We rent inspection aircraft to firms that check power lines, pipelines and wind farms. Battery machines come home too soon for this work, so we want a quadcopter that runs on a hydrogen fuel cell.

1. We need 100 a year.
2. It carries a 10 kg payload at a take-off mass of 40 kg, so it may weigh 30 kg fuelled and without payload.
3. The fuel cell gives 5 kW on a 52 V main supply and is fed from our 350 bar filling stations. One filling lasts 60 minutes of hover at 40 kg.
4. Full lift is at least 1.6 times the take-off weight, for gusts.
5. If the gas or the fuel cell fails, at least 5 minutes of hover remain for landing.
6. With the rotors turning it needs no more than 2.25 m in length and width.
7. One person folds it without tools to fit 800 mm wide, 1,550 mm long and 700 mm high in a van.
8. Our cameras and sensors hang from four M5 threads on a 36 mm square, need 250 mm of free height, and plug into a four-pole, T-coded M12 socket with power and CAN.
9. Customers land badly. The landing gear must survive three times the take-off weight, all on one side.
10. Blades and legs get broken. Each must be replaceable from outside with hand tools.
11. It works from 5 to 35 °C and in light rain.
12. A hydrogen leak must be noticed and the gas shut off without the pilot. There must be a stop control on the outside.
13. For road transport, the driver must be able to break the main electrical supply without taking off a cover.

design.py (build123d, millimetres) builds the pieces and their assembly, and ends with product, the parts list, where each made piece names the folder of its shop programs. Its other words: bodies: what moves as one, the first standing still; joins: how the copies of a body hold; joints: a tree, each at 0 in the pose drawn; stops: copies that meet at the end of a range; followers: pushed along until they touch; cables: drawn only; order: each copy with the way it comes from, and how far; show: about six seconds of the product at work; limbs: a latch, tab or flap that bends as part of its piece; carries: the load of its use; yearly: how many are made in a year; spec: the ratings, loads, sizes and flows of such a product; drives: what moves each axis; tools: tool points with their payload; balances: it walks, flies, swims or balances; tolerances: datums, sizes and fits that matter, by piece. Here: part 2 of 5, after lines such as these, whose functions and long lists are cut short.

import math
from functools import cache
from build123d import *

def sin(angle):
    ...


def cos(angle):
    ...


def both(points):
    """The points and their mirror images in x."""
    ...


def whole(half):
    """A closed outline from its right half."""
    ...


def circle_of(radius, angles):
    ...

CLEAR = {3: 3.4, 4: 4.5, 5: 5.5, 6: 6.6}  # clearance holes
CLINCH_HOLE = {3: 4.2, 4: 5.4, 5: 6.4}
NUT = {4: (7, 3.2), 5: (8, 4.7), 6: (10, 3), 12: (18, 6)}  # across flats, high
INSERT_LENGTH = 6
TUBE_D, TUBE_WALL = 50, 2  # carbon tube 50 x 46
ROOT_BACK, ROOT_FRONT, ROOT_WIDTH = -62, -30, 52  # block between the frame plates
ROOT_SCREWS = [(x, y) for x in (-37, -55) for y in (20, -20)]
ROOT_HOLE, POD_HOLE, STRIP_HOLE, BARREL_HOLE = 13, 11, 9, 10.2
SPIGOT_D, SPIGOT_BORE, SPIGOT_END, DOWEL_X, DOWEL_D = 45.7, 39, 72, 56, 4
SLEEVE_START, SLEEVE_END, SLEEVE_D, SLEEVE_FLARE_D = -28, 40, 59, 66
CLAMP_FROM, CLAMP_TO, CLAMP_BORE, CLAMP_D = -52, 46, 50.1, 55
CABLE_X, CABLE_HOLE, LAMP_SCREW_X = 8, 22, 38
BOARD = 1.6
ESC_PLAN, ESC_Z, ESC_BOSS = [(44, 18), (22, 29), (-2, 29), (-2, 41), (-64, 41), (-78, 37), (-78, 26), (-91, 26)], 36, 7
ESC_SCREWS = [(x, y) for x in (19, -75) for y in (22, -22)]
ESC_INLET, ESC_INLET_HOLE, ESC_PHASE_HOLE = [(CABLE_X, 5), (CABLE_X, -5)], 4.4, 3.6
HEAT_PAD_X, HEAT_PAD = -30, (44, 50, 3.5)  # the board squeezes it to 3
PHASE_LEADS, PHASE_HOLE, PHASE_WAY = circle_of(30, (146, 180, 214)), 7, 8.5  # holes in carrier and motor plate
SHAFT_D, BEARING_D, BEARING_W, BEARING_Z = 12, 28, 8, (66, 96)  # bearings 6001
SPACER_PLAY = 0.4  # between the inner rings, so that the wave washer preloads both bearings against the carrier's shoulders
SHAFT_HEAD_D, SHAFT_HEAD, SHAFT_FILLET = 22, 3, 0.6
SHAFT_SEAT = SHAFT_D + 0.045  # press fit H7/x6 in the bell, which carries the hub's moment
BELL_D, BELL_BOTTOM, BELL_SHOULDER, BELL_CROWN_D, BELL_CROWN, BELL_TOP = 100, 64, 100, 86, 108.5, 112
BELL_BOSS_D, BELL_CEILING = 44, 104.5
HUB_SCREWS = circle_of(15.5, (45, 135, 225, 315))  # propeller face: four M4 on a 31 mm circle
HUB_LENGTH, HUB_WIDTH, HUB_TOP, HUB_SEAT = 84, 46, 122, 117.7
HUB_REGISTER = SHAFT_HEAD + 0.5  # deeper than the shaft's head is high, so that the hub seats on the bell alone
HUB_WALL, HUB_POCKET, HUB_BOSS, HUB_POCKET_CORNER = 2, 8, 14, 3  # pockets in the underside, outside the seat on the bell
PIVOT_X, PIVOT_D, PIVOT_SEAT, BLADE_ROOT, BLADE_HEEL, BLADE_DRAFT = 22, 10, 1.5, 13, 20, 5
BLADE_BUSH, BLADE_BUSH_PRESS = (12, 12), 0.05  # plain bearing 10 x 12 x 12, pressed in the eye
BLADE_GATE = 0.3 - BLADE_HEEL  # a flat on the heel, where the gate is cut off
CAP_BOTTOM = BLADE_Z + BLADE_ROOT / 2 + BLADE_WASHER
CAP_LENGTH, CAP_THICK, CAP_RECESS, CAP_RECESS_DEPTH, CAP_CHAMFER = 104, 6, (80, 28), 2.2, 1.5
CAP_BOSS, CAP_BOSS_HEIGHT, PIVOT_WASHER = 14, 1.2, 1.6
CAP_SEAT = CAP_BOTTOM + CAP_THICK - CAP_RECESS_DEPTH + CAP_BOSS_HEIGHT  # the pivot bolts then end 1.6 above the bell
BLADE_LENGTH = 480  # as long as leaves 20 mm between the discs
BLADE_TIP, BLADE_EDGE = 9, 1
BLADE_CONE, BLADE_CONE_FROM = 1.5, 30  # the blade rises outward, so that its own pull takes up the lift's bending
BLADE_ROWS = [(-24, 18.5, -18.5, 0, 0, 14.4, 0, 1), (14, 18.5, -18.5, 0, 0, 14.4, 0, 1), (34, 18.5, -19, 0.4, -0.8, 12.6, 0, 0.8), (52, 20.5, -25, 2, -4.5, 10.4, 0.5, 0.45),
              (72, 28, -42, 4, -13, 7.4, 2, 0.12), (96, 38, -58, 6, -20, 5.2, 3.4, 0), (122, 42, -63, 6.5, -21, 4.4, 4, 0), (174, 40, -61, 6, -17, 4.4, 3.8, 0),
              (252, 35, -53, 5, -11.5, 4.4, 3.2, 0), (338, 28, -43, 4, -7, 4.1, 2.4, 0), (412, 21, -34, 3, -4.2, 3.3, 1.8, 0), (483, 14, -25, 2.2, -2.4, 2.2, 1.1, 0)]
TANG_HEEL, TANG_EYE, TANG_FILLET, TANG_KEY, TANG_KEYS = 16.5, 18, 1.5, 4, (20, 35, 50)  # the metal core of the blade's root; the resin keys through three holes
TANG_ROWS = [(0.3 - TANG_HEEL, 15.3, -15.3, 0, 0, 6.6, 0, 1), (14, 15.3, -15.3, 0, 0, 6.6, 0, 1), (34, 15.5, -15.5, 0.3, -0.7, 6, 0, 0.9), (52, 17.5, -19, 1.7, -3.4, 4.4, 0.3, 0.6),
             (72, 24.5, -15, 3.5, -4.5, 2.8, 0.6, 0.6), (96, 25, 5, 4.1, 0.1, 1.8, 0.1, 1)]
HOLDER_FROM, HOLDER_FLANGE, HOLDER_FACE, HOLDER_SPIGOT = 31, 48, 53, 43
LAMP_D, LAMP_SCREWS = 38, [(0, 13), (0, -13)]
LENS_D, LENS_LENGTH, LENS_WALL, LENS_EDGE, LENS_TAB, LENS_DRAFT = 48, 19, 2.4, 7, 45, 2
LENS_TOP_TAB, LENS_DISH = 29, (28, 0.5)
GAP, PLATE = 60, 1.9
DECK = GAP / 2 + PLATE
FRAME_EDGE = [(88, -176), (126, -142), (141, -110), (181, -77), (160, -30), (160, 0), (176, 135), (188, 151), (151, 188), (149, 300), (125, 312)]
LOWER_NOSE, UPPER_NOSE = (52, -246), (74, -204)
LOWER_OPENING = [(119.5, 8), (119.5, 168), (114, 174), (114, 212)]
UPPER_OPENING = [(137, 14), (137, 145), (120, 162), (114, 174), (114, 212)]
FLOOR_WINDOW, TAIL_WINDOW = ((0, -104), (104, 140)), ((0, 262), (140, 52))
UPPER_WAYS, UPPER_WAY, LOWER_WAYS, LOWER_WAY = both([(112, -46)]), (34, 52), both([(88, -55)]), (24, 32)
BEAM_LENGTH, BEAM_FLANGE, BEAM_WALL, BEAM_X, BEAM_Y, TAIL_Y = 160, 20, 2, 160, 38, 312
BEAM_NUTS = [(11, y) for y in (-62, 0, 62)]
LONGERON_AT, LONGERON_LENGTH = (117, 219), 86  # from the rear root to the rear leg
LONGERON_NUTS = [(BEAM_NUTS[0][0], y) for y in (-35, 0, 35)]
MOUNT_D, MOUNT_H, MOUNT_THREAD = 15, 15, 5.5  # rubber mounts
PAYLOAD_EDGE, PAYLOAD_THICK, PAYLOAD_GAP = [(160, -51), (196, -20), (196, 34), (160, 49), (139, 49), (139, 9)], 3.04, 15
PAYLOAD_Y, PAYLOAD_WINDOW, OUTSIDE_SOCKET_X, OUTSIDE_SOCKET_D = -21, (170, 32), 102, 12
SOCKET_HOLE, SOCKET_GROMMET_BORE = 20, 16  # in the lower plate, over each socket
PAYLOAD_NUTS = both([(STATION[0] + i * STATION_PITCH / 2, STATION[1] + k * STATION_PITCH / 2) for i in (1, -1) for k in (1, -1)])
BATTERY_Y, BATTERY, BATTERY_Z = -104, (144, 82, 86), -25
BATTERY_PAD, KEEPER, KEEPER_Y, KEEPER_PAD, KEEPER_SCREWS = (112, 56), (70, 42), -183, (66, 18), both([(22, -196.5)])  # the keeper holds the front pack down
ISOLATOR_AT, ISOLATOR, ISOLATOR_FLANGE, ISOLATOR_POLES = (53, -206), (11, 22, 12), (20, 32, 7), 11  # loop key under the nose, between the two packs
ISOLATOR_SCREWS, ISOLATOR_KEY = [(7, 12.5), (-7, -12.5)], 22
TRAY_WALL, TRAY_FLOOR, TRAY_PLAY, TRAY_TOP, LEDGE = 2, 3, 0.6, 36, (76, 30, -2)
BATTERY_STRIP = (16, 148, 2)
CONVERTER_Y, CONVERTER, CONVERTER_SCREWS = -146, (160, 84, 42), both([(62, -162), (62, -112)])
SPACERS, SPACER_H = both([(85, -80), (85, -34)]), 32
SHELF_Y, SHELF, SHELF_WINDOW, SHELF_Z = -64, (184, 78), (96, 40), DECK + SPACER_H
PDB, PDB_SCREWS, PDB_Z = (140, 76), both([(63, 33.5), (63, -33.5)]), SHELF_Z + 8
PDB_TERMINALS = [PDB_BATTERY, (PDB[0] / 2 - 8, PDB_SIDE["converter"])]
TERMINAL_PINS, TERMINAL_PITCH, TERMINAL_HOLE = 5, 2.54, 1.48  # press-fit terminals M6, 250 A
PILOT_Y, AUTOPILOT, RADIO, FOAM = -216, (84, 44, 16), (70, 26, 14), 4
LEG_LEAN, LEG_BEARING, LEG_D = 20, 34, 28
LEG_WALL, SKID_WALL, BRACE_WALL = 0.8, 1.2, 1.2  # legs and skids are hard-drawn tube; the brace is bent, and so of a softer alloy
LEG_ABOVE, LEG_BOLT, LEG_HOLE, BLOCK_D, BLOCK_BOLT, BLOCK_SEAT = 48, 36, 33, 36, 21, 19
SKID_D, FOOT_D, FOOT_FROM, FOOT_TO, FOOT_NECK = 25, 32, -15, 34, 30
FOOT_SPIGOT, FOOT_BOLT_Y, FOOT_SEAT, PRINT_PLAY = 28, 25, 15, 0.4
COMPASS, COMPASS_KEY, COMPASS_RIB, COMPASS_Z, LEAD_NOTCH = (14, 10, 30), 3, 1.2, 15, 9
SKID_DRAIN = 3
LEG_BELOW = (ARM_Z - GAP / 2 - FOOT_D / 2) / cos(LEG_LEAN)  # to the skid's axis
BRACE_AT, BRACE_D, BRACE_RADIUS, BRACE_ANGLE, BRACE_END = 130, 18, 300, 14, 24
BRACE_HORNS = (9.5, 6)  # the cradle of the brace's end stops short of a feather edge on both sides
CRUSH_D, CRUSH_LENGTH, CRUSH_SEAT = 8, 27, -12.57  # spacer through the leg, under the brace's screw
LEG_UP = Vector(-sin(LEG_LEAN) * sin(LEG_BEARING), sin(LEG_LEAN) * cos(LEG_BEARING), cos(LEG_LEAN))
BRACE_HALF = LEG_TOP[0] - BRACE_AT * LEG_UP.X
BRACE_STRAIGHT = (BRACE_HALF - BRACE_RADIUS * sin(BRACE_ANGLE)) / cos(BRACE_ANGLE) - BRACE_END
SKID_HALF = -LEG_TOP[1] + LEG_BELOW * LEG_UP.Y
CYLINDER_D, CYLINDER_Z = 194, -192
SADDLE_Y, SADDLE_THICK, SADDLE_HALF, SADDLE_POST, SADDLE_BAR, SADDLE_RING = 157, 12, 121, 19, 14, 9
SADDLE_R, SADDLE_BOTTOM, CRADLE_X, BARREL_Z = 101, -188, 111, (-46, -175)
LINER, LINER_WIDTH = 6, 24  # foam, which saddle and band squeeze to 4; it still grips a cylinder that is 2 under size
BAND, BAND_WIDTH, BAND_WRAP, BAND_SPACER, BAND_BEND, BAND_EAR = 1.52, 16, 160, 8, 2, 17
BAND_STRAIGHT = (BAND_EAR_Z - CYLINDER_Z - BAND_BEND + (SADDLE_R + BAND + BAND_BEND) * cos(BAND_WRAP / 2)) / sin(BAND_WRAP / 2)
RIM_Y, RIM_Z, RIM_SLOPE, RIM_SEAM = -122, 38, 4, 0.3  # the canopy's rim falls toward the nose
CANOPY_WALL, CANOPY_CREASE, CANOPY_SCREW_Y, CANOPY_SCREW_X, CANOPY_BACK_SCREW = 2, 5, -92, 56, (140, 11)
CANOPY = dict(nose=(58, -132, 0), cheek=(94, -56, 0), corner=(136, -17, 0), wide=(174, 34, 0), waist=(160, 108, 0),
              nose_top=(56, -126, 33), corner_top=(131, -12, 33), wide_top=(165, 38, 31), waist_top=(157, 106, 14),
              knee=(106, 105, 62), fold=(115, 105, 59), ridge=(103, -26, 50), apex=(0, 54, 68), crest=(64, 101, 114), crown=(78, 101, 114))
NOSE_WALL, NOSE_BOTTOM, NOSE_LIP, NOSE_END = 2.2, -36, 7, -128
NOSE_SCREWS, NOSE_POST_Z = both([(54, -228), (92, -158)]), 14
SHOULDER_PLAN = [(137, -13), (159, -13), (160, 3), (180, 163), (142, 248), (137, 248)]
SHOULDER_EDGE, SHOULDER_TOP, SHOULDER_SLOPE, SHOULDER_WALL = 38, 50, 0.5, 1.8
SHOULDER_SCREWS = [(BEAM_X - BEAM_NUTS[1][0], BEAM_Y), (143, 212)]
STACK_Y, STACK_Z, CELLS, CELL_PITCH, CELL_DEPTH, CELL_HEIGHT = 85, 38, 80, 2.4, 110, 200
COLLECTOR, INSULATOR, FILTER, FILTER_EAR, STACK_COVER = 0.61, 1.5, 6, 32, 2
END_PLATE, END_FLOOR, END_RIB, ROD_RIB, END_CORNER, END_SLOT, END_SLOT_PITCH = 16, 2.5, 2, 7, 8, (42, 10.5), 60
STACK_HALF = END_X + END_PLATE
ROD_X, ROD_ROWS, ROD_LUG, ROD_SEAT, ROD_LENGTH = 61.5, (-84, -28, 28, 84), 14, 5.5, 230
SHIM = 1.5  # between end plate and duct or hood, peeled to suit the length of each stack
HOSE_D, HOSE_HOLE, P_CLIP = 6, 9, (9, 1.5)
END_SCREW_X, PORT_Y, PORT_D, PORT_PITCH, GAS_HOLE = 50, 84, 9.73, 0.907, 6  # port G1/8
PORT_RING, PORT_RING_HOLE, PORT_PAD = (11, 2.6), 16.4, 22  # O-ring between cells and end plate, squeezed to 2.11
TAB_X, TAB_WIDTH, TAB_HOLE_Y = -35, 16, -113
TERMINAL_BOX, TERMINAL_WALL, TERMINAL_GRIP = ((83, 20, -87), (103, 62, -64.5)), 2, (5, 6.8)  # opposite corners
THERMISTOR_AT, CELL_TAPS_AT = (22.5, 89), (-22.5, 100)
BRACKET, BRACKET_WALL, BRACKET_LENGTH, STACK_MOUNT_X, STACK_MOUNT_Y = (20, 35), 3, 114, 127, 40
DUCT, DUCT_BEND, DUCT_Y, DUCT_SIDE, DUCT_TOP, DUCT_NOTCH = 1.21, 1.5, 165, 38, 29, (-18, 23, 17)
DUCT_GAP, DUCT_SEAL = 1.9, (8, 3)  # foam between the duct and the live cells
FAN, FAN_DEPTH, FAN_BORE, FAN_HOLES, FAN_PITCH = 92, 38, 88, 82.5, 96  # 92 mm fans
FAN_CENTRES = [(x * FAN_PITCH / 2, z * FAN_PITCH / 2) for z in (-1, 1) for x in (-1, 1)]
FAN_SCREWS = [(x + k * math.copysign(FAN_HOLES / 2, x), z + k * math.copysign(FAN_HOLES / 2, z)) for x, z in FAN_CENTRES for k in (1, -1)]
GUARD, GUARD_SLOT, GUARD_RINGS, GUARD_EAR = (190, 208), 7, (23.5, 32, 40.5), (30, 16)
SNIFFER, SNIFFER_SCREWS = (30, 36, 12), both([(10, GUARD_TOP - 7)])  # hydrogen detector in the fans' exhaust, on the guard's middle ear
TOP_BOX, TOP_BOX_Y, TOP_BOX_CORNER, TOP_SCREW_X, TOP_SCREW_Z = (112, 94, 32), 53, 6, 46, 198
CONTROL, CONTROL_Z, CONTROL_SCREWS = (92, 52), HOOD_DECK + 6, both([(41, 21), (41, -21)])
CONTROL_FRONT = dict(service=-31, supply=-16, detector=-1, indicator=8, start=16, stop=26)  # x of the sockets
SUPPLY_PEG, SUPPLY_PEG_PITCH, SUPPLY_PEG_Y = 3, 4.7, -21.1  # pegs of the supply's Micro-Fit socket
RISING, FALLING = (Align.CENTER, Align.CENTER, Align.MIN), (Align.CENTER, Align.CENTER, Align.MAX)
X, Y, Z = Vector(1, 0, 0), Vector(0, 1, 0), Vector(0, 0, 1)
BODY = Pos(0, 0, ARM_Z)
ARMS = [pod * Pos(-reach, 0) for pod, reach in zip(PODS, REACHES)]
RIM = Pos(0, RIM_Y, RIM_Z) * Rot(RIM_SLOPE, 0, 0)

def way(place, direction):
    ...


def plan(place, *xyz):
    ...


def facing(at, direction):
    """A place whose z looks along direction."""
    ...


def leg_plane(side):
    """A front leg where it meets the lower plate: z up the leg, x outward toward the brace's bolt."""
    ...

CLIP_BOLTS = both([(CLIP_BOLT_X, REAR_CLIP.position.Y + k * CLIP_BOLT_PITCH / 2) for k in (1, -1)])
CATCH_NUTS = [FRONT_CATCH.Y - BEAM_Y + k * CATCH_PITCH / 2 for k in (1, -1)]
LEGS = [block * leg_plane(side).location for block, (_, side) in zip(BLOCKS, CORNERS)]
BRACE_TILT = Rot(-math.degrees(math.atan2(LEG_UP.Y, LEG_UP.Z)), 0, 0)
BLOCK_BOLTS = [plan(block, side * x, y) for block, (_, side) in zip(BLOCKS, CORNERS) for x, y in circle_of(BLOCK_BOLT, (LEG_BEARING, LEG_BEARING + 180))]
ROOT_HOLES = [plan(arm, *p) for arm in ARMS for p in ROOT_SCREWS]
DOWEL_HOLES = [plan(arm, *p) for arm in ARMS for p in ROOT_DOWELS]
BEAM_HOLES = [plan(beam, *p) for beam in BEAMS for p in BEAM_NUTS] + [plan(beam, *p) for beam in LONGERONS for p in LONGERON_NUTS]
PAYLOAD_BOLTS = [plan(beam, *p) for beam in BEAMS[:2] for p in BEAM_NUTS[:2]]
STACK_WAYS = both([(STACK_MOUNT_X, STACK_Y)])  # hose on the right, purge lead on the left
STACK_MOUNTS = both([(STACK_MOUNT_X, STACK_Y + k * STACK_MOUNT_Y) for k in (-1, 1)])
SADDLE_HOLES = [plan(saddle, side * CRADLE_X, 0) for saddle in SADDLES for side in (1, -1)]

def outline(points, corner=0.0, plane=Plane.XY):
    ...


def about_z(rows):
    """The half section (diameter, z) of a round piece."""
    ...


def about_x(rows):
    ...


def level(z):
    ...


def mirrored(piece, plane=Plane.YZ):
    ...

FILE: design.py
SHAFT_OUTSIDE = [(SHAFT_D - 1, BEARING_Z[0]), (SHAFT_D - 0.01, BEARING_Z[0] + 0.8), (SHAFT_D - 0.01, BELL_CEILING - 0.4), (SHAFT_SEAT, BELL_CEILING), (SHAFT_SEAT, BELL_TOP),
                 (SHAFT_HEAD_D - 0.04, BELL_TOP), (SHAFT_HEAD_D - 0.04, BELL_TOP + SHAFT_HEAD)]
SHAFT_HOLE = 17


@cache
def make_shaft():
    with BuildPart() as p:
        revolve(about_z([*SHAFT_OUTSIDE, (0, BELL_TOP + SHAFT_HEAD), (0, BEARING_Z[0] + SHAFT_HOLE), (5, BEARING_Z[0] + SHAFT_HOLE), (5, BEARING_Z[0])]), Axis.Z)
        fillet(p.edges().filter_by(GeomType.CIRCLE).filter_by_position(Axis.Z, BELL_TOP - 0.1, BELL_TOP + 0.1).sort_by(SortBy.RADIUS)[0], SHAFT_FILLET)
    return p.part


HUB_COUNTERBORE = 7.6


@cache
def make_hub():
    with BuildPart() as p:
        with BuildSketch(level(BELL_TOP)):
            SlotOverall(HUB_LENGTH, HUB_WIDTH)
        extrude(amount=HUB_TOP - BELL_TOP)
        with BuildSketch(level(BELL_TOP)) as pockets:
            with GridLocations(HUB_LENGTH - HUB_WIDTH, 0, 2, 1):
                Circle(HUB_WIDTH / 2 - HUB_WALL)
            Circle(HUB_WIDTH / 2 - HUB_WALL, mode=Mode.SUBTRACT)
            with GridLocations(2 * PIVOT_X, 0, 2, 1):
                Circle(HUB_BOSS / 2, mode=Mode.SUBTRACT)
            fillet([v for v in pockets.vertices() if abs(v.Y) > 1], HUB_POCKET_CORNER)
        extrude(amount=HUB_POCKET, mode=Mode.SUBTRACT)
        with Locations(level(BELL_TOP)):
            Cylinder(SHAFT_HEAD_D / 2, HUB_REGISTER, align=RISING, mode=Mode.SUBTRACT)
        with Locations(level(HUB_TOP)):
            with Locations(*HUB_SCREWS):
                CounterBoreHole(CLEAR[4] / 2, HUB_COUNTERBORE / 2, HUB_TOP - HUB_SEAT)
            with GridLocations(2 * PIVOT_X, 0, 2, 1):
                CounterBoreHole(3, PIVOT_D / 2, PIVOT_SEAT)
    return p.part


@cache
def make_hub_cap():
    with BuildPart() as p:
        with BuildSketch(level(CAP_BOTTOM)):
            SlotOverall(CAP_LENGTH, HUB_WIDTH)
        extrude(amount=CAP_THICK)
        chamfer(p.edges().group_by(Axis.Z)[-1], CAP_CHAMFER)
        with BuildSketch(level(CAP_BOTTOM + CAP_THICK)):
            SlotOverall(*CAP_RECESS)
        extrude(amount=-CAP_RECESS_DEPTH, mode=Mode.SUBTRACT)
        with Locations(level(CAP_SEAT)), GridLocations(2 * PIVOT_X, 0, 2, 1):
            Cylinder(CAP_BOSS / 2, CAP_BOSS_HEIGHT, align=FALLING)
        with Locations(*(facing((k * PIVOT_X, 0, CAP_BOTTOM), -Z) for k in (1, -1))):
            CounterBoreHole(CLEAR[6] / 2, PIVOT_D / 2, PIVOT_SEAT)
    return p.part


PIVOT_BUSH = (PIVOT_D - 0.05, 6.2, CAP_BOTTOM - HUB_TOP + 2 * PIVOT_SEAT)


BEARING_SPACER = (15.5, 12.2, BEARING_Z[1] - BEARING_Z[0] - BEARING_W - SPACER_PLAY)


def bush(d, bore, length):
    with BuildPart() as p:
        revolve(about_z([(bore, 0), (d - 0.6, 0), (d, 0.3), (d, length - 0.3), (d - 0.6, length), (bore, length)]), Axis.Z)
    return p.part


@cache
def make_pivot_bush():
    return bush(*PIVOT_BUSH)


@cache
def make_bearing_spacer():
    return bush(*BEARING_SPACER)


def even_rows(table, count):
    """The table's rows at even steps, on curves that never overshoot them."""
    rates = [[(v - u) / (b[0] - a[0]) for u, v in zip(a, b)] for a, b in zip(table, table[1:])]
    slopes = [rates[0], *([2 * p * q / (p + q) if p * q > 0 else 0 for p, q in zip(a, b)] for a, b in zip(rates, rates[1:])), rates[-1]]
    rows = []
    for i in range(count):
        x = table[0][0] + (table[-1][0] - table[0][0]) * i / (count - 1)
        k = max(k for k, row in enumerate(table[:-1]) if row[0] <= x)
        step = table[k + 1][0] - table[k][0]
        t = (x - table[k][0]) / step
        rows.append([(1 + 2 * t) * (1 - t) ** 2 * a + t * (1 - t) ** 2 * step * p + t * t * (3 - 2 * t) * b + t * t * (t - 1) * step * q
                     for a, b, p, q in zip(table[k], table[k + 1], slopes[k], slopes[k + 1])])
    return rows


BLADE_SECTIONS, TANG_SECTIONS = even_rows(BLADE_ROWS, 28), even_rows(TANG_ROWS, 9)


def aerofoil(row, side):
    """Points from the leading to the trailing edge: side 1 the upper face, -1 the lower, 0 the camber line."""
    x, lead, trail, rise, drop, thick, camber, full = row
    cone, points = max(x - BLADE_CONE_FROM, 0) * sin(BLADE_CONE), []
    for s in CHORD_POINTS:
        shape = (1 - full) * 2.53 * s**0.4 * (1 - s) ** 1.3 + full * (1 - abs(2 * s - 1) ** 3) ** 0.4
        depth = BLADE_EDGE + (thick - BLADE_EDGE) * shape
        points.append(Vector(x, lead + (trail - lead) * s, cone + rise + (drop - rise) * s + 4 * camber * s * (1 - s) + side * depth / 2))
    return points


CHORD_POINTS = [0, 0.02, 0.07, 0.16, 0.3, 0.5, 0.7, 0.84, 0.93, 0.98, 1]
CHORD_STEPS = [0, 0.055, 0.12, 0.21, 0.33, 0.5, 0.67, 0.79, 0.88, 0.945, 1]


def blade_section(row):
    upper, lower = aerofoil(row, 1), aerofoil(row, -1)
    return Face(Wire([Edge.make_spline(upper, parameters=CHORD_STEPS), Edge.make_line(upper[-1], lower[-1]), Edge.make_spline(lower, parameters=CHORD_STEPS), Edge.make_line(lower[0], upper[0])]))


def behind_heel(radius):
    """Turned half round, this section rounds a root's heel, with draft."""
    drafted = radius - BLADE_ROOT * sin(BLADE_DRAFT)
    return outline([(radius, 0), (drafted, -BLADE_ROOT), (2 * radius, -BLADE_ROOT), (2 * radius, BLADE_ROOT), (drafted, BLADE_ROOT)], plane=Plane.YZ)


@cache
def tang_casting(stock=0.0):
    with BuildPart() as p:
        add(Solid.make_loft([blade_section(row).outer_wire() for row in TANG_SECTIONS]))
        revolve(behind_heel(TANG_HEEL), Axis.Z, 180, mode=Mode.SUBTRACT)
        Cylinder(TANG_EYE / 2, BLADE_ROOT + 2 * stock)
        fillet(p.edges(Select.NEW), TANG_FILLET)
        with Locations(*((x, 0) for x in TANG_KEYS)):
            Hole(TANG_KEY / 2)
    return p.part


@cache
def make_left_tang():
    """Takes the blade's pull to the pivot. It tapers out inside the aerofoil, and leaves the resin an even wall.

    At full throttle the blade pulls 3.9 kN; the eye then bears 73 MPa, and the resin 20.
    """
    with BuildPart() as p:
        add(tang_casting())
        Hole(BLADE_BUSH[0] / 2)
    return p.part


@cache
def make_right_tang():
    return mirrored(make_left_tang(), Plane.XZ)


@cache
def blade_skin():
    """The blade's outside. The root runs into the aerofoil with no step, rib or flute."""
    _, lead, trail, *_ = BLADE_ROWS[-1]
    with BuildPart() as p:
        add(Solid.make_loft([blade_section(row).outer_wire() for row in BLADE_SECTIONS]))
        with BuildSketch() as tip:
            Polygon((BLADE_GATE, -90), (BLADE_LENGTH - 60, -90), (BLADE_LENGTH - 22, trail - 10), (BLADE_LENGTH, trail + 3), (BLADE_LENGTH, lead - 3), (BLADE_LENGTH - 22, lead + 10), (BLADE_LENGTH - 60, 90), (BLADE_GATE, 90), align=None)
            fillet(tip.vertices().group_by(Axis.X)[-1], BLADE_TIP)
        extrude(amount=40, both=True, mode=Mode.INTERSECT)
        for k in (1, -1):  # flats for the washers
            with Locations(facing((0, 0, k * BLADE_ROOT / 2), Z * k)):
                Box(4 * BLADE_HEEL, 4 * BLADE_HEEL, BLADE_ROOT, align=RISING, mode=Mode.SUBTRACT)
        revolve(behind_heel(BLADE_HEEL), Axis.Z, 180, mode=Mode.SUBTRACT)
    return p.part


@cache
def make_left_blade():
    """Turns anticlockwise, seen from above. It is moulded all round its tang, of which only the eye stays bare.

    Blades are balanced in pairs, within 0.1 g at the tip."""
    with BuildPart() as p:
        add(blade_skin())
        add(tang_casting(1), mode=Mode.SUBTRACT)
    return p.part


@cache
def make_right_blade():
    return mirrored(make_left_blade(), Plane.XZ)


@cache
def make_lamp_holder():
    bore = TUBE_D - 2 * TUBE_WALL - PRINT_PLAY
    with BuildPart() as p:
        revolve(about_x([(bore - 5, HOLDER_FROM), (bore - 1.6, HOLDER_FROM), (bore, HOLDER_FROM + 0.8), (bore, CLAMP_TO), (TUBE_D, CLAMP_TO), (TUBE_D, HOLDER_FLANGE), (HOLDER_SPIGOT, HOLDER_FLANGE),
                         (HOLDER_SPIGOT - 0.4, HOLDER_FACE), (14, HOLDER_FACE), (14, CLAMP_TO), (bore - 5, CLAMP_TO)]), Axis.X)
        with Locations(*(facing((LAMP_SCREW_X + 1, k * (bore / 2 - 1), 0), Y * k) for k in (1, -1))):
            Cylinder(6, 7, align=FALLING)
        with Locations(*(facing((LAMP_SCREW_X, k * bore / 2, 0), Y * k) for k in (1, -1))):
            Hole(1.15, 10)
        with Locations(Plane.YZ.offset(HOLDER_FACE)), Locations(*LAMP_SCREWS):
            Hole(0.85, 8)
    return p.part


def lens_room():
    with BuildPart() as p:
        with BuildSketch():
            Circle(LENS_D / 2 - LENS_WALL)
        extrude(amount=LENS_LENGTH - LENS_WALL, taper=LENS_DRAFT)
        fillet(p.edges().group_by(Axis.Z)[-1], LENS_EDGE - LENS_WALL)
    return p.part


@cache
def make_lens():
    """Its axis is z, its rim at z = 0. The long tab hangs down."""
    with BuildPart() as p:
        with BuildSketch():
            Circle(LENS_D / 2)
        extrude(amount=LENS_LENGTH, taper=LENS_DRAFT)
        fillet(p.edges().group_by(Axis.Z)[-1], LENS_EDGE)
        extrude(outline([(-8, -18), (-4, -LENS_TAB), (4, -LENS_TAB), (8, -18)], 2.5), LENS_WALL)
        extrude(outline([(-7, 18), (7, 18), (5, LENS_TOP_TAB), (-5, LENS_TOP_TAB)], 2.5), LENS_WALL)
        add(lens_room(), mode=Mode.SUBTRACT)
        with Locations(level(LENS_LENGTH)):
            Cone(LENS_DISH[0] / 2 - 1, LENS_DISH[0] / 2, LENS_DISH[1], align=FALLING, mode=Mode.SUBTRACT)
    return p.part


def bare_board(size, holes, d=3.2):
    with BuildPart() as p:
        with BuildSketch():
            RectangleRounded(*size, 3)
            with Locations(*holes):
                Circle(d / 2, mode=Mode.SUBTRACT)
        extrude(amount=BOARD)
    return p.part


@cache
def make_esc_board():
    with BuildPart() as p:
        extrude(outline([*ESC_PLAN, *((x, -y) for x, y in reversed(ESC_PLAN))], 2), BOARD)
        with Locations(*ESC_SCREWS):
            Hole(3.2 / 2)
        with Locations(*ESC_INLET):
            Hole(ESC_INLET_HOLE / 2)
        with Locations(*PHASE_LEADS):
            Hole(ESC_PHASE_HOLE / 2)
    return p.part


@cache
def make_power_board():
    with BuildPart() as p:
        add(bare_board(PDB, PDB_SCREWS))
        with Locations(*both(PDB_TERMINALS)), GridLocations(TERMINAL_PITCH, TERMINAL_PITCH, TERMINAL_PINS, TERMINAL_PINS):
            Hole(TERMINAL_HOLE / 2)
    return p.part


@cache
def make_stack_board():
    with BuildPart() as p:
        add(bare_board(CONTROL, CONTROL_SCREWS))
        with Locations((CONTROL_FRONT["supply"], SUPPLY_PEG_Y)), GridLocations(SUPPLY_PEG_PITCH, 0, 2, 1):
            Hole(SUPPLY_PEG / 2)
    return p.part


@cache
def make_lamp_board():
    with BuildPart() as p:
        Cylinder(LAMP_D / 2, BOARD, align=RISING)
        with Locations(*LAMP_SCREWS):
            Hole(2.7 / 2)
    return p.part


# ================================================================ centre frame
def frame_plate(nose, opening, windows, holes):
    with BuildPart() as p:
        with BuildSketch():
            add(outline(whole([nose, *FRAME_EDGE]), 4))
            add(outline(whole(opening), 4), mode=Mode.SUBTRACT)
            for centre, size in windows:
                with Locations(centre):
                    RectangleRounded(*size, 10 if min(size) > 20 else 5, mode=Mode.SUBTRACT)
            for d, centres in holes:
                with Locations(*centres):
                    Circle(d / 2, mode=Mode.SUBTRACT)
        extrude(amount=PLATE)
    return p.part


FRAME_HOLES = ROOT_HOLES + BEAM_HOLES + BLOCK_BOLTS + CLIP_BOLTS
DOWEL_SLIP = DOWEL_D + 0.03
TRAY = tuple(size + 2 * (TRAY_PLAY + TRAY_WALL) for size in (BATTERY[0], 2 * BATTERY[1]))
UPPER_NUTS = SPACERS + KEEPER_SCREWS + both(SHOULDER_SCREWS[1:])
OUTSIDE_SOCKETS = both([(OUTSIDE_SOCKET_X, PAYLOAD_Y)])  # payload, charger
ISOLATOR_HOLES = [(ISOLATOR_AT[0] + x, ISOLATOR_AT[1] + y) for x, y in ISOLATOR_SCREWS]


@cache
def make_lower_plate():
    return frame_plate(LOWER_NOSE, LOWER_OPENING, [FLOOR_WINDOW, TAIL_WINDOW, (ISOLATOR_AT, (ISOLATOR[0] + 0.6, ISOLATOR[1] + 0.6)), *((at, LOWER_WAY) for at in LOWER_WAYS)],
                       [(CLEAR[4], FRAME_HOLES + STACK_MOUNTS + CONVERTER_SCREWS), (CLEAR[5], SADDLE_HOLES), (CLEAR[3], NOSE_SCREWS + ISOLATOR_HOLES), (DOWEL_SLIP, DOWEL_HOLES),
                        (HOSE_HOLE, STACK_WAYS), (SOCKET_HOLE, OUTSIDE_SOCKETS), (LEG_HOLE, [plan(leg, 0, 0, -PLATE / 2) for leg in LEGS])])


@cache
def make_upper_plate():
    return frame_plate(UPPER_NOSE, UPPER_OPENING, [((0, BATTERY_Y), (TRAY[0] + 1, TRAY[1] + 1)), TAIL_WINDOW, *((at, UPPER_WAY) for at in UPPER_WAYS)],
                       [(CLEAR[4], FRAME_HOLES), (CLINCH_HOLE[4], UPPER_NUTS), (DOWEL_SLIP, DOWEL_HOLES)])


def channel(length, nuts, web_nuts=()):
    with BuildPart() as p:
        Box(BEAM_FLANGE, length, GAP, align=(Align.MIN, Align.CENTER, Align.CENTER))
        with Locations((BEAM_WALL, 0)):
            Box(BEAM_FLANGE, length, GAP - 2 * BEAM_WALL, align=(Align.MIN, Align.CENTER, Align.CENTER), mode=Mode.SUBTRACT)
        with Locations(*(Pos(x, y) for x, y in nuts), *(facing((0, y, 0), X) for y in web_nuts)):
            Hole(CLINCH_HOLE[4] / 2)
    return p.part


@cache
def make_beam():
    return channel(BEAM_LENGTH, BEAM_NUTS, CATCH_NUTS)


@cache
def make_longeron():
    return channel(LONGERON_LENGTH, LONGERON_NUTS)


def flat_plate(size, corner, thick, window=None, holes=()):
    with BuildPart() as p:
        with BuildSketch():
            RectangleRounded(*size, corner)
            if window:
                RectangleRounded(*window, 8, mode=Mode.SUBTRACT)
            for d, centres in holes:
                with Locations(*centres):
                    Circle(d / 2, mode=Mode.SUBTRACT)
        extrude(amount=thick)
    return p.part

@cache
def make_payload_plate():
    """Bolted solid under the side beams, and reaching out past the cylinder to the two stations. A camera brings its own dampers."""
    with BuildPart() as p:
        with BuildSketch():
            add(outline(whole(PAYLOAD_EDGE), 8))
            with Locations((0, PAYLOAD_Y)):
                RectangleRounded(*PAYLOAD_WINDOW, 8, mode=Mode.SUBTRACT)
            for d, centres in ((CLEAR[4], PAYLOAD_BOLTS), (CLINCH_HOLE[5], PAYLOAD_NUTS), (OUTSIDE_SOCKET_D + 0.3, OUTSIDE_SOCKETS)):
                with Locations(*centres):
                    Circle(d / 2, mode=Mode.SUBTRACT)
        extrude(amount=PAYLOAD_THICK)
    return p.part


@cache
def make_shelf():
    return flat_plate(SHELF, 7, PLATE, SHELF_WINDOW, [(CLEAR[4], [(x, y - SHELF_Y) for x, y in SPACERS]), (CLINCH_HOLE[3], PDB_SCREWS)])


@cache
def make_battery_pad():
    return flat_plate(BATTERY_PAD, 14, FOAM, SHELF_WINDOW)


@cache
def make_keeper():
    return flat_plate(KEEPER, 7, PLATE, holes=[(CLEAR[4], [(x, y - KEEPER_Y) for x, y in KEEPER_SCREWS])])


@cache
def make_keeper_pad():
    return flat_plate(KEEPER_PAD, 5, FOAM)


@cache
def make_battery_strip():
    return flat_plate(BATTERY_STRIP[:2], 4, BATTERY_STRIP[2])


@cache
def make_heat_pad():
    return flat_plate(HEAT_PAD[:2], 3, HEAT_PAD[2])


@cache
def make_avionics_pad():
    return flat_plate(RADIO[:2], 4, FOAM)


@cache
def make_battery_tray():
    """Lines the window of the upper plate. The ledge in front carries the radio."""
    floor = -GAP / 2
    with BuildPart() as p:
        with BuildSketch(level(floor)):
            RectangleRounded(*TRAY, 10)
        extrude(amount=TRAY_TOP - floor)
        with BuildSketch(level(floor + TRAY_FLOOR)):
            RectangleRounded(TRAY[0] - 2 * TRAY_WALL, TRAY[1] - 2 * TRAY_WALL, 10 - TRAY_WALL)
        extrude(amount=TRAY_TOP - floor, mode=Mode.SUBTRACT)
        with BuildSketch(level(floor)):  # the floor stays shut over the converter
            RectangleRounded(*FLOOR_WINDOW[1], 10)
            with Locations((0, CONVERTER_Y - BATTERY_Y)):
                Rectangle(CONVERTER[0], CONVERTER[1] + 20, mode=Mode.SUBTRACT)
        extrude(amount=TRAY_FLOOR, mode=Mode.SUBTRACT)
        with BuildSketch(Plane.YZ):
            with GridLocations(48, 0, 3, 1):
                RectangleRounded(38, 38, 8)
        extrude(amount=TRAY[0], both=True, mode=Mode.SUBTRACT)
        with BuildSketch(Plane.XZ):
            with GridLocations(60, 0, 2, 1):
                RectangleRounded(50, 38, 8)
        extrude(amount=-TRAY[1], mode=Mode.SUBTRACT)
        with BuildSketch(level(LEDGE[2])):
            with Locations((0, -(TRAY[1] + LEDGE[1]) / 2 + 0.5)):
                Rectangle(*LEDGE[:2])
        extrude(amount=-3)
        with Locations(*((x, y - BATTERY_Y, floor + TRAY_FLOOR) for x, y in CONVERTER_SCREWS)):
            CounterSinkHole(CLEAR[4] / 2, 4.5, TRAY_FLOOR, 90)
    return p.part


# ================================================================ landing gear and cradle
@cache
def make_right_leg_block():
    leg = leg_plane(1)
    ears = circle_of(BLOCK_BOLT, (LEG_BEARING, LEG_BEARING + 180))
    with BuildPart() as p:
        with BuildSketch(leg.offset(-15)):
            Circle(BLOCK_D / 2)
        extrude(amount=GAP + 35)
        with BuildSketch():
            SlotCenterToCenter(2 * BLOCK_BOLT, 11, rotation=LEG_BEARING)
        extrude(amount=GAP)
        with Locations(leg.location * facing((0, 0, LEG_BOLT), Y)):
            Cylinder(6, 2 * BLOCK_SEAT)
            Cylinder(6, BLOCK_SEAT + NUT[4][1], align=RISING)
        Box(4 * BLOCK_D, 4 * BLOCK_D, GAP, align=RISING, mode=Mode.INTERSECT)
        with BuildSketch(leg.offset(LEG_ABOVE)):
            Circle((LEG_D + PRINT_PLAY) / 2)
        extrude(amount=-GAP - 15, mode=Mode.SUBTRACT)
        with Locations(leg):
            Hole(LEG_D / 2 - 3)
        with Locations(leg.location * facing((0, 0, LEG_BOLT), Y)):
            Hole(4.2 / 2)
        with Locations(leg.location * facing((0, -BLOCK_SEAT, LEG_BOLT), -Y)):  # spot face
            Cylinder(6.5, BLOCK_SEAT, align=RISING, mode=Mode.SUBTRACT)
        with BuildSketch(Plane(leg.location * facing((0, BLOCK_SEAT, LEG_BOLT), Y))):  # holds the nut, so that a leg is changed from outside
            RegularPolygon(NUT[4][0] / 2 - 0.02, 6, major_radius=False)
        extrude(amount=BLOCK_SEAT, mode=Mode.SUBTRACT)
        with Locations(leg.z_dir * GAP / LEG_UP.Z):  # way for the compass lead
            Box(LEAD_NOTCH, BLOCK_D, LEAD_NOTCH, align=(Align.CENTER, Align.MIN, Align.MAX), mode=Mode.SUBTRACT)
        with Locations(*ears):
            Hole(CLEAR[4] / 2)
    return p.part


@cache
def make_left_leg_block():
    return mirrored(make_right_leg_block())


LEG_END = -round(LEG_BELOW - FOOT_NECK, 1)


@cache
def make_leg():
    with BuildPart() as p:
        with BuildSketch(level(LEG_END)):
            Circle(LEG_D / 2)
            Circle(LEG_D / 2 - LEG_WALL, mode=Mode.SUBTRACT)
        extrude(amount=LEG_ABOVE - LEG_END)
        with Locations(facing((0, 0, LEG_BOLT), Y), facing((0, 0, -BRACE_AT), X)):
            Hole(4.2 / 2)
        with Locations(facing((0, 0, -BRACE_AT), X)):
            Cylinder(CRUSH_D / 2 + 0.1, LEG_D, align=RISING, mode=Mode.SUBTRACT)
    return p.part


FOOT_LEG = Plane((0, 0, 0), x_dir=X, z_dir=(0, LEG_UP.Y, math.hypot(LEG_UP.X, LEG_UP.Z)))


def compass_section(grow=0.0, plane=Plane.XY):
    """The cut corner is the key."""
    with BuildSketch(plane) as s:
        Rectangle(COMPASS[0] + grow, COMPASS[1] + grow)
        chamfer(s.vertices().sort_by_distance(COMPASS)[0], COMPASS_KEY)
    return s.sketch


@cache
def make_foot():
    """A tee, bonded in the leg and bolted to the skid, which runs through it along y and so sets the compass's heading."""
    leg = FOOT_LEG
    neck, spigot = LEG_BELOW + LEG_END, LEG_D - 2 * LEG_WALL - PRINT_PLAY
    with BuildPart() as p:
        with BuildSketch(Plane.XZ.offset(-FOOT_FROM)):
            Circle(FOOT_D / 2)
        extrude(amount=FOOT_FROM - FOOT_TO)
        chamfer(p.edges().filter_by(GeomType.CIRCLE), 1.2)
        with Locations(leg):
            Cylinder(LEG_D / 2, neck, align=RISING)
            Cylinder(spigot / 2, neck + FOOT_SPIGOT, align=RISING)
        chamfer(p.edges().filter_by(GeomType.CIRCLE).sort_by(Axis.Z)[-1], 1)
        with Locations(leg.offset(neck + FOOT_SPIGOT)):
            Hole(LEAD_NOTCH / 2, FOOT_SPIGOT)
        extrude(compass_section(PRINT_PLAY, leg.offset(COMPASS_Z + COMPASS[2])), -COMPASS_Z - COMPASS[2] - FOOT_D, mode=Mode.SUBTRACT)
        with Locations(Plane.XZ):
            Hole((SKID_D + PRINT_PLAY) / 2)
        with Locations(*(facing((k * FOOT_SEAT, FOOT_BOLT_Y, 0), X * k) for k in (1, -1))):
            Hole(CLEAR[4] / 2, FOOT_SEAT)
            Cylinder(4.5, FOOT_SEAT, align=RISING, mode=Mode.SUBTRACT)
    return p.part


SKID_END, SKID_BOLT = SKID_HALF - FOOT_FROM, SKID_HALF - FOOT_BOLT_Y


@cache
def make_skid():
    with BuildPart() as p:
        with BuildSketch(Plane.XZ):
            Circle(SKID_D / 2)
            Circle(SKID_D / 2 - SKID_WALL, mode=Mode.SUBTRACT)
        extrude(amount=SKID_END, both=True)
        with Locations(*(facing((0, k * SKID_BOLT, 0), X) for k in (1, -1))):
            Hole(CLEAR[4] / 2)
        Hole(SKID_DRAIN / 2)
    return p.part


BRACE_WAY = Vector(-cos(BRACE_ANGLE), -sin(BRACE_ANGLE), 0)  # from the right leg into the brace
BRACE_START = X * BRACE_HALF + BRACE_WAY * BRACE_END


@cache
def make_brace():
    bend = BRACE_START + BRACE_WAY * BRACE_STRAIGHT
    with BuildPart() as p:
        with BuildLine():
            Line(BRACE_START, bend)
            TangentArc(bend, (-bend.X, bend.Y), tangent=BRACE_WAY)
            Line((-bend.X, bend.Y), (-BRACE_START.X, BRACE_START.Y))
        with BuildSketch(Plane(BRACE_START, z_dir=BRACE_WAY)):
            Circle(BRACE_D / 2)
            Circle(BRACE_D / 2 - BRACE_WALL, mode=Mode.SUBTRACT)
        sweep()
    return p.part


@cache
def make_right_brace_end():
    """Bonded in the brace; it cradles the leg, and a screw through the leg draws it tight."""
    leg, along = leg_plane(1), Plane((0, 0, 0), z_dir=way(BRACE_TILT, BRACE_WAY))
    with BuildPart() as p:
        with Locations(along.offset(8)):
            Cone(BRACE_D / 2 + 2.5, BRACE_D / 2 + 0.5, BRACE_END - 8, align=RISING)
            Cylinder((BRACE_D - PRINT_PLAY) / 2 - BRACE_WALL, BRACE_END + 8, align=RISING)
        with Locations(facing(-leg.x_dir * 10, -leg.x_dir)):
            Cylinder(5, 12.5, align=RISING)
        with Locations(facing(-leg.x_dir * 10, -leg.x_dir)):
            Cylinder(2.5, LEG_D / 2 - 10 + INSERT_LENGTH + 1.8, align=RISING, mode=Mode.SUBTRACT)
        with Locations(leg):
            Cylinder(LEG_D / 2, 60, mode=Mode.SUBTRACT)
        split(bisect_by=Plane(-leg.x_dir * BRACE_HORNS[0], z_dir=-leg.x_dir))
        split(bisect_by=Plane(leg.y_dir * BRACE_HORNS[1], z_dir=-leg.y_dir))
    return p.part


@cache
def make_left_brace_end():
    return mirrored(make_right_brace_end())


def saddle_sketch():
    height = -DECK - SADDLE_BOTTOM
    with BuildSketch() as s:
        with Locations((0, SADDLE_BOTTOM)):
            RectangleRounded(2 * SADDLE_HALF, height, 4, align=(Align.CENTER, Align.MIN))
        with Locations((0, CYLINDER_Z)):
            Circle(SADDLE_R, mode=Mode.SUBTRACT)
        with BuildSketch(mode=Mode.SUBTRACT) as windows:
            with Locations((0, SADDLE_BOTTOM)):
                Rectangle(2 * (SADDLE_HALF - SADDLE_POST), height - SADDLE_BAR, align=(Align.CENTER, Align.MIN))
                Rectangle(SADDLE_BAR, 2 * height, mode=Mode.SUBTRACT)
            with Locations((0, CYLINDER_Z)):
                Circle(SADDLE_R + SADDLE_RING, mode=Mode.SUBTRACT)
            fillet(windows.vertices(), 5)
        with Locations(*both([(CRADLE_X, z) for z in BARREL_Z])):
            Circle(BARREL_HOLE / 2, mode=Mode.SUBTRACT)
    return s.sketch


SADDLE_HOLE_DEPTH = 26


@cache
def make_saddle():
    """Flat on z = 0, as it is routed; y is up in the aircraft."""
    with BuildPart() as p:
        extrude(saddle_sketch(), SADDLE_THICK)
        with Locations(*(facing((side * CRADLE_X, y, SADDLE_THICK / 2), up) for side in (1, -1) for y, up in ((-DECK, Y), (SADDLE_BOTTOM, -Y)))):
            Hole(CLEAR[5] / 2, SADDLE_HOLE_DEPTH)
    return p.part


@cache
def make_band():
    """About the cylinder's axis, which is y."""
    half, middle = BAND_WRAP / 2, SADDLE_R + BAND / 2
    with BuildPart() as p:
        with BuildSketch(Plane.XZ):
            with BuildLine():
                wrap = CenterArc((0, 0), middle, -90, half)
                rise = PolarLine(wrap @ 1, BAND_STRAIGHT, half)
                bend = JernArc(rise @ 1, rise % 1, BAND_BEND + BAND / 2, -half)
                PolarLine(bend @ 1, BAND_EAR, 0)
            trace(line_width=BAND)
            mirror(about=Plane.YZ)
        extrude(amount=BAND_WIDTH / 2, both=True)
        with GridLocations(2 * CRADLE_X, 0, 2, 1):
            Hole(CLEAR[5] / 2)
    return p.part


@cache
def make_liner():
    with BuildPart() as p:
        Cylinder(CYLINDER_D / 2 + LINER, LINER_WIDTH)
        Hole(CYLINDER_D / 2)
    return p.part


# ================================================================ covers
def facet(names, inside, inset):
    """The plane through three of the canopy's corners (a leading - is the left one), moved in by inset. It looks away from inside."""
    a, b, c = (Vector(-CANOPY[n[1:]][0], *CANOPY[n[1:]][1:]) if n[0] == "-" else Vector(CANOPY[n]) for n in names.split())
    normal = (b - a).cross(c - a).normalized()
    normal *= -1 if normal.dot(Vector(inside) - a) > 0 else 1
    return Plane(a - normal * inset, z_dir=normal)


def faceted(facets, inside, inset):
    with BuildPart() as p:
        with Locations(level(-20)):
            Box(500, 400, 200, align=RISING)
        for names in facets:
            split(bisect_by=facet(names, inside, inset), keep=Keep.BOTTOM)
            if "-" not in names:
                split(bisect_by=facet(" ".join("-" + n for n in names.split()), inside, inset), keep=Keep.BOTTOM)
    return p.part


UNDER, OVER = (0, 0, 5), (0, 0, 170)
CANOPY_FRONT, CANOPY_BACK = facet("nose_top -nose_top ridge", UNDER, 0), facet("waist -waist crown", UNDER, 0)
CANOPY_SCREWS = [facing(CANOPY_FRONT.intersect(Axis((side * CANOPY_SCREW_X, CANOPY_SCREW_Y, 0), Z)), CANOPY_FRONT.z_dir) for side in (1, -1)]
CANOPY_SCREWS += [facing(CANOPY_BACK.intersect(Axis((side * CANOPY_BACK_SCREW[0], 0, CANOPY_BACK_SCREW[1]), Y)), CANOPY_BACK.z_dir) for side in (1, -1)]


@cache
def canopy_body(inset):
    """A spine from the nose to the crown, and two wings over the front roots. It runs on 20 below the rim."""
    with BuildPart() as wings:
        add(faceted(["cheek corner corner_top", "corner wide wide_top", "wide waist wide_top", "corner_top wide_top knee", "wide_top waist_top fold"], UNDER, inset))
        split(bisect_by=level(CANOPY["knee"][2] + 2 - inset), keep=Keep.BOTTOM)
        split(bisect_by=Plane.XZ.offset(-CANOPY_SCREW_Y), keep=Keep.BOTTOM)
    with BuildPart() as p:
        add(faceted(["nose -nose nose_top", "nose cheek nose_top", "ridge knee crown"], UNDER, inset))
        add(wings.part)
        add(faceted(["nose_top -nose_top ridge", "ridge apex crest", "crest -crest apex"], OVER, -inset), mode=Mode.SUBTRACT)
        split(bisect_by=CANOPY_BACK.offset(-inset), keep=Keep.BOTTOM)
        fillet([e for e in p.edges() if e.center().Z > -19], CANOPY_CREASE - inset)
    return p.part


@cache
def make_canopy():
    with BuildPart() as p:
        add(canopy_body(0))
        split(bisect_by=Plane.XY)
        add(canopy_body(CANOPY_WALL), mode=Mode.SUBTRACT)
        with Locations(*CANOPY_SCREWS):
            Cylinder(CLEAR[3] / 2, 4 * CANOPY_WALL, mode=Mode.SUBTRACT)
    return p.part


@cache
def make_nose_shell():
    corners = [plan(RIM, *CANOPY[name]) for name in ("nose", "cheek", "corner")]
    edge = whole([*corners, (corners[-1][0], 0)])
    with BuildPart() as p:
        extrude(outline(edge, CANOPY_CREASE, level(NOSE_BOTTOM)), 2 * RIM_Z - NOSE_BOTTOM)
        chamfer(p.edges().group_by(Axis.Z)[0], 1.5)
        for z, wall in ((-DECK - 0.2, NOSE_WALL), (NOSE_BOTTOM, NOSE_LIP)):
            with BuildSketch(level(z)):
                add(outline(edge, CANOPY_CREASE))
                offset(amount=-wall)
            extrude(amount=4 * RIM_Z, mode=Mode.SUBTRACT)
        split(bisect_by=Plane.XZ.offset(-NOSE_END))
        split(bisect_by=Plane(RIM).offset(-RIM_SEAM), keep=Keep.BOTTOM)
        for side in (1, -1):
            for (x, y), (turn, reach) in zip(NOSE_SCREWS[::2], ((-26, 12.8), (-47, 14.5))):  # lugs on the lower plate
                with BuildSketch(level(-GAP / 2)):
                    with Locations(Pos(side * x, y) * Rot(0, 0, 90 + side * (turn - 90))):
                        Circle(4.5)
                        Rectangle(reach, 9, align=(Align.MIN, Align.CENTER))
                extrude(amount=INSERT_LENGTH + 3)
        for screw in CANOPY_SCREWS[:2]:  # posts under the canopy
            top = RIM * screw * Pos(0, 0, -CANOPY_WALL)
            x, y = top.position.X, top.position.Y + 1
            with BuildPart() as post:
                with Locations((x, y, NOSE_POST_Z)):
                    Cylinder(5.5, 3 * RIM_Z, align=RISING)
                split(bisect_by=Plane(top), keep=Keep.BOTTOM)
                with Locations((x + math.copysign(9.3, x), y, NOSE_POST_Z)):
                    Box(18.6, 3, 16, align=RISING)
            with Locations(top):
                Hole(2, INSERT_LENGTH + 1.5)
        with Locations(*((x, y, -GAP / 2) for x, y in NOSE_SCREWS)):
            Cylinder(2, INSERT_LENGTH + 1.5, align=RISING, mode=Mode.SUBTRACT)
    return p.part


def shoulder_body(inset):
    with BuildPart() as p:
        with BuildSketch(level(DECK)):
            Polygon(*SHOULDER_PLAN, align=None)
            if inset:
                offset(amount=-inset)
        extrude(amount=SHOULDER_TOP - DECK - inset)
        for a, b in zip(SHOULDER_PLAN[2:4], SHOULDER_PLAN[3:5]):
            outward = (Vector(b) - Vector(a)).normalized().cross(Z)
            split(bisect_by=Plane((*a, SHOULDER_EDGE), z_dir=Z + outward * SHOULDER_SLOPE).offset(-inset), keep=Keep.BOTTOM)
    return p.part


SHOULDER_SEAT = DECK + 3


@cache
def make_right_shoulder():
    screw = RIM * CANOPY_SCREWS[2] * Pos(0, 0, -CANOPY_WALL)
    with BuildPart() as p:
        add(shoulder_body(0))
        with BuildPart(mode=Mode.SUBTRACT):
            add(shoulder_body(SHOULDER_WALL))
            with Locations(*SHOULDER_SCREWS):
                Cylinder(6.2, 2 * SHOULDER_TOP, align=RISING, mode=Mode.SUBTRACT)
        extrude(outline([(137, -12), (137, -40), (161, -40), (158, -12)], plane=level(DECK + 3)), 5)  # tongue under the canopy's rim
        with BuildPart() as lug:
            with Locations((screw.position.X, -23, DECK + 4)):
                Box(8, 16, screw.position.Z - DECK - 0.5, align=RISING)
            split(bisect_by=Plane(screw), keep=Keep.BOTTOM)
        with Locations(screw):
            Hole(2, INSERT_LENGTH + 1.5)
        with Locations(*((x, y, SHOULDER_TOP) for x, y in SHOULDER_SCREWS)):
            CounterBoreHole(CLEAR[4] / 2, 4.3, SHOULDER_TOP - SHOULDER_SEAT)
        with Locations(BODY.inverse() * ARMS[3]):  # room for the rear root's screws and sleeve
            with Locations(*((x, y, DECK) for x, y in ROOT_SCREWS)):
                Cylinder(4.4, 5.4, mode=Mode.SUBTRACT)
            with Locations(Plane.YZ.offset(ROOT_FRONT)):
                Cylinder(SLEEVE_FLARE_D / 2 + 0.7, SLEEVE_END, align=RISING, mode=Mode.SUBTRACT)
    return p.part


@cache
def make_left_shoulder():
    return mirrored(make_right_shoulder())


# ================================================================ power unit
END_SCREWS = both([(END_SCREW_X, y) for y in ROD_ROWS])
RODS = both([(ROD_X, y) for y in ROD_ROWS])


def end_outline():
    with BuildSketch() as s:
        RectangleRounded(CELL_DEPTH, CELL_HEIGHT, 3)
        with Locations(*((0, y) for y in ROD_ROWS)):
            SlotCenterToCenter(2 * ROD_X, ROD_LUG)
        fillet([v for v in s.vertices() if abs(abs(v.X) - CELL_DEPTH / 2) < 0.01 and abs(v.Y) < CELL_HEIGHT / 2 - 4], 5)
        with Locations(*RODS):
            Circle(CLEAR[4] / 2, mode=Mode.SUBTRACT)
    return s.sketch


@cache
def make_end_plate():
    """z = 0 lies toward the cells, y is up on the right plate."""
    pitch, width = ROD_ROWS[1] - ROD_ROWS[0], CELL_DEPTH / 2 - 1.5 * END_RIB
    with BuildPart() as p:
        extrude(end_outline(), ROD_SEAT)
        with BuildSketch():
            RectangleRounded(CELL_DEPTH, CELL_HEIGHT, 3)
        extrude(amount=END_PLATE)
        with BuildSketch(level(END_FLOOR)) as pockets:
            with GridLocations(width + END_RIB, pitch, 2, len(ROD_ROWS) - 1):  # between the ribs that join the rods' lugs
                Rectangle(width, pitch - ROD_RIB)
            with Locations((0, PORT_Y)):  # the valve's seat
                Circle(PORT_PAD / 2, mode=Mode.SUBTRACT)
            fillet(pockets.vertices(), END_CORNER)
            with GridLocations(END_SLOT_PITCH, ROD_ROWS[-1] + CELL_HEIGHT / 2 + 1, 2, 2):
                SlotOverall(*END_SLOT)
        extrude(amount=END_PLATE, mode=Mode.SUBTRACT)
        with Locations(level(END_PLATE)):
            with Locations(*END_SCREWS):
                Hole(2)
            with Locations((0, PORT_Y)):
                Hole(PORT_D / 2)
    return p.part


GAS_HOLES = [(0, PORT_Y), (0, -PORT_Y)]


@cache
def make_insulator():
    """Between collector and end plate. The port's O-ring lies in its hole."""
    with BuildPart() as p:
        extrude(end_outline(), INSULATOR)
        with Locations(*GAS_HOLES):
            Hole(PORT_RING_HOLE / 2)
    return p.part


@cache
def make_stack_cover():
    """Keeps fingers and rain off the cells' live edges, from their front to the duct."""
    depth = DUCT_Y - DUCT_TOP - 2 - (STACK_Y - CELL_DEPTH / 2)
    with BuildPart() as p:
        with BuildSketch():
            with Locations((0, -CELL_DEPTH / 2)):
                RectangleRounded(CELLS * CELL_PITCH, depth, 2, align=(Align.CENTER, Align.MIN))
            with Locations(*((x, y - STACK_Y) for x, y in (THERMISTOR_AT, CELL_TAPS_AT))):
                Circle(3, mode=Mode.SUBTRACT)
        extrude(amount=STACK_COVER)
    return p.part


TERMINAL_SCREW = (STACK_Y - END_SCREW_X, STACK_Z + ROD_ROWS[0])
TERMINAL_FLANGE, LUG_BARREL = 3, 4.5


@cache
def make_right_terminal_cover():
    """Hides the lug, and grips the lead, so that the collector's tab bears no pull."""
    (x0, y0, z0), (x1, y1, z1) = TERMINAL_BOX
    (wall, bore), (y, z), corner = TERMINAL_GRIP, TERMINAL_SCREW, (Align.MIN,) * 3
    under, outside = STACK_Z - CELL_HEIGHT / 2 - 0.3, STACK_HALF + TERMINAL_FLANGE
    with BuildPart() as p:
        with Locations((x0, y0, z0)):
            Box(x1 - x0, y1 - y0, z1 - z0, align=corner)
        with BuildSketch(Plane.XZ.offset(-y)):
            Polygon((x1 - 1, under - 12), (outside, under - 3), (outside, z + 7), (STACK_HALF, z + 7), (STACK_HALF, under), (x1 - 1, under), align=None)
        extrude(amount=6, both=True)
        with Locations((x0 + TERMINAL_WALL, y0 + wall, z0 + TERMINAL_WALL)):
            Box(x1 - x0 - 2 * TERMINAL_WALL, y1 - y0 - wall - TERMINAL_WALL, z1 - z0, align=corner, mode=Mode.SUBTRACT)
        with BuildSketch(Plane.XZ.offset(-y0)):
            with Locations((CELLS * CELL_PITCH / 2 - LUG_BARREL, STACK_Z + TAB_HOLE_Y)):
                Circle(bore / 2)
                Rectangle(bore - 1.2, z1 - z0, align=(Align.CENTER, Align.MIN))
        extrude(amount=-wall, mode=Mode.SUBTRACT)
        with Locations(facing((outside, y, z), X)):
            Hole(CLEAR[4] / 2, TERMINAL_FLANGE)
    return p.part


@cache
def make_left_terminal_cover():
    return mirrored(make_right_terminal_cover())


@cache
def make_collector():
    with BuildPart() as p:
        with BuildSketch():
            RectangleRounded(CELL_DEPTH - 4, CELL_HEIGHT - 4, 3)
            with Locations((TAB_X, TAB_HOLE_Y + 15)):
                SlotCenterToCenter(30, TAB_WIDTH, rotation=90)
            with Locations(*GAS_HOLES):
                Circle(PORT_RING_HOLE / 2, mode=Mode.SUBTRACT)
            with Locations((TAB_X, TAB_HOLE_Y)):
                Circle(CLEAR[5] / 2, mode=Mode.SUBTRACT)
        extrude(amount=COLLECTOR)
    return p.part


@cache
def make_air_filter():
    """Coarse, open foam of 20 pores an inch. It lies under the tie rods, and its ears stand between the end plates' lugs."""
    with BuildPart() as p:
        with BuildSketch():
            RectangleRounded(CELLS * CELL_PITCH, CELL_HEIGHT, 3)
            with GridLocations(0, ROD_ROWS[1] - ROD_ROWS[0], 1, len(ROD_ROWS) - 1):
                RectangleRounded(2 * STACK_HALF - 2, FILTER_EAR, 3)
        extrude(amount=FILTER)
    return p.part


BRACKET_Z = MOUNT_H - GAP / 2
BRACKET_SCREW_Z = STACK_Z + ROD_ROWS[1] - BRACKET_Z


@cache
def make_stack_bracket():
    with BuildPart() as p:
        Box(BRACKET[0], BRACKET_LENGTH, BRACKET_WALL, align=(Align.MIN, Align.CENTER, Align.MIN))
        Box(BRACKET_WALL, BRACKET_LENGTH, BRACKET[1], align=(Align.MIN, Align.CENTER, Align.MIN))
        with Locations(*((STACK_MOUNT_X - STACK_HALF, k * STACK_MOUNT_Y) for k in (1, -1))):
            Hole(CLEAR[4] / 2)
        with Locations((STACK_MOUNT_X - STACK_HALF, 0)):
            Hole(HOSE_HOLE / 2)
        with Locations(*(facing((0, k * END_SCREW_X, BRACKET_SCREW_Z), X) for k in (1, -1))):
            Hole(CLEAR[4] / 2)
    return p.part


SHIMMED = STACK_HALF + SHIM
DUCT_HALF = (SHIMMED, CELL_HEIGHT / 2 + DUCT_GAP)  # inside
DUCT_SCREW_Z = DUCT_Y - STACK_Y - END_SCREW_X


@cache
def make_duct():
    """A pan behind the cells. The fans stand on z = 0, the flanges rise from it."""
    flat = [half - DUCT_BEND - 1 for half in DUCT_HALF]
    with BuildPart() as p:
        for plane, half, height, length in ((Plane.XZ, DUCT_HALF[0], DUCT_SIDE, flat[1]), (Plane.YZ, DUCT_HALF[1], DUCT_TOP, flat[0])):
            with BuildSketch(plane) as u:
                RectangleRounded(2 * (half + DUCT), 2 * height, DUCT_BEND + DUCT, align=(Align.CENTER, Align.MIN))
                with Locations((0, DUCT)):
                    RectangleRounded(2 * half, 2 * height, DUCT_BEND, align=(Align.CENTER, Align.MIN), mode=Mode.SUBTRACT)
                Rectangle(4 * half, height, align=(Align.CENTER, Align.MIN), mode=Mode.INTERSECT)
            extrude(amount=length, both=True)
        low, high, depth = DUCT_NOTCH  # clears the brackets
        with Locations((0, (low + high) / 2 - STACK_Z, DUCT_SIDE - depth)):
            Box(3 * DUCT_HALF[0], high - low, depth, align=RISING, mode=Mode.SUBTRACT)
        with Locations(*FAN_CENTRES):
            Hole(FAN_BORE / 2, DUCT)
        with Locations(*FAN_SCREWS):
            Hole(CLINCH_HOLE[4] / 2, DUCT)
        with Locations(*(facing((0, y, DUCT_SCREW_Z), X) for y in ROD_ROWS[::3])):
            Hole(CLEAR[4] / 2)
    return p.part


@cache
def make_duct_seal():
    return flat_plate((CELLS * CELL_PITCH, DUCT_SEAL[0]), 2, DUCT_SEAL[1])


@cache
def make_fan_guard():
    with BuildPart() as p:
        with BuildSketch():
            RectangleRounded(*GUARD, 5)
            with Locations((0, GUARD[1] / 2)), GridLocations((GUARD[0] - GUARD_EAR[0]) / 2, 0, 3, 1):
                RectangleRounded(GUARD_EAR[0], 2 * GUARD_EAR[1], 4)
            with Locations(*SNIFFER_SCREWS):
                Circle(CLEAR[3] / 2, mode=Mode.SUBTRACT)
            with Locations(*FAN_SCREWS):
                Circle(CLEAR[4] / 2, mode=Mode.SUBTRACT)
            for radius in GUARD_RINGS:
                margin = math.degrees((GUARD_SLOT / 2 + 1.2) / radius)
                slot = Edge.make_circle(radius, start_angle=margin, end_angle=120 - margin)
                with Locations(*FAN_CENTRES), PolarLocations(0, 3):
                    SlotArc(slot, GUARD_SLOT, mode=Mode.SUBTRACT)
        extrude(amount=DUCT)
    return p.part


HOOD_SCREWS = [(STACK_Y - END_SCREW_X, STACK_Z + y) for y in ROD_ROWS[2:]]
TOP_SCREWS = [facing((side * TOP_SCREW_X, TOP_BOX_Y + k * TOP_BOX[1] / 2, TOP_SCREW_Z), Y * k) for k in (-1, 1) for side in (1, -1)]
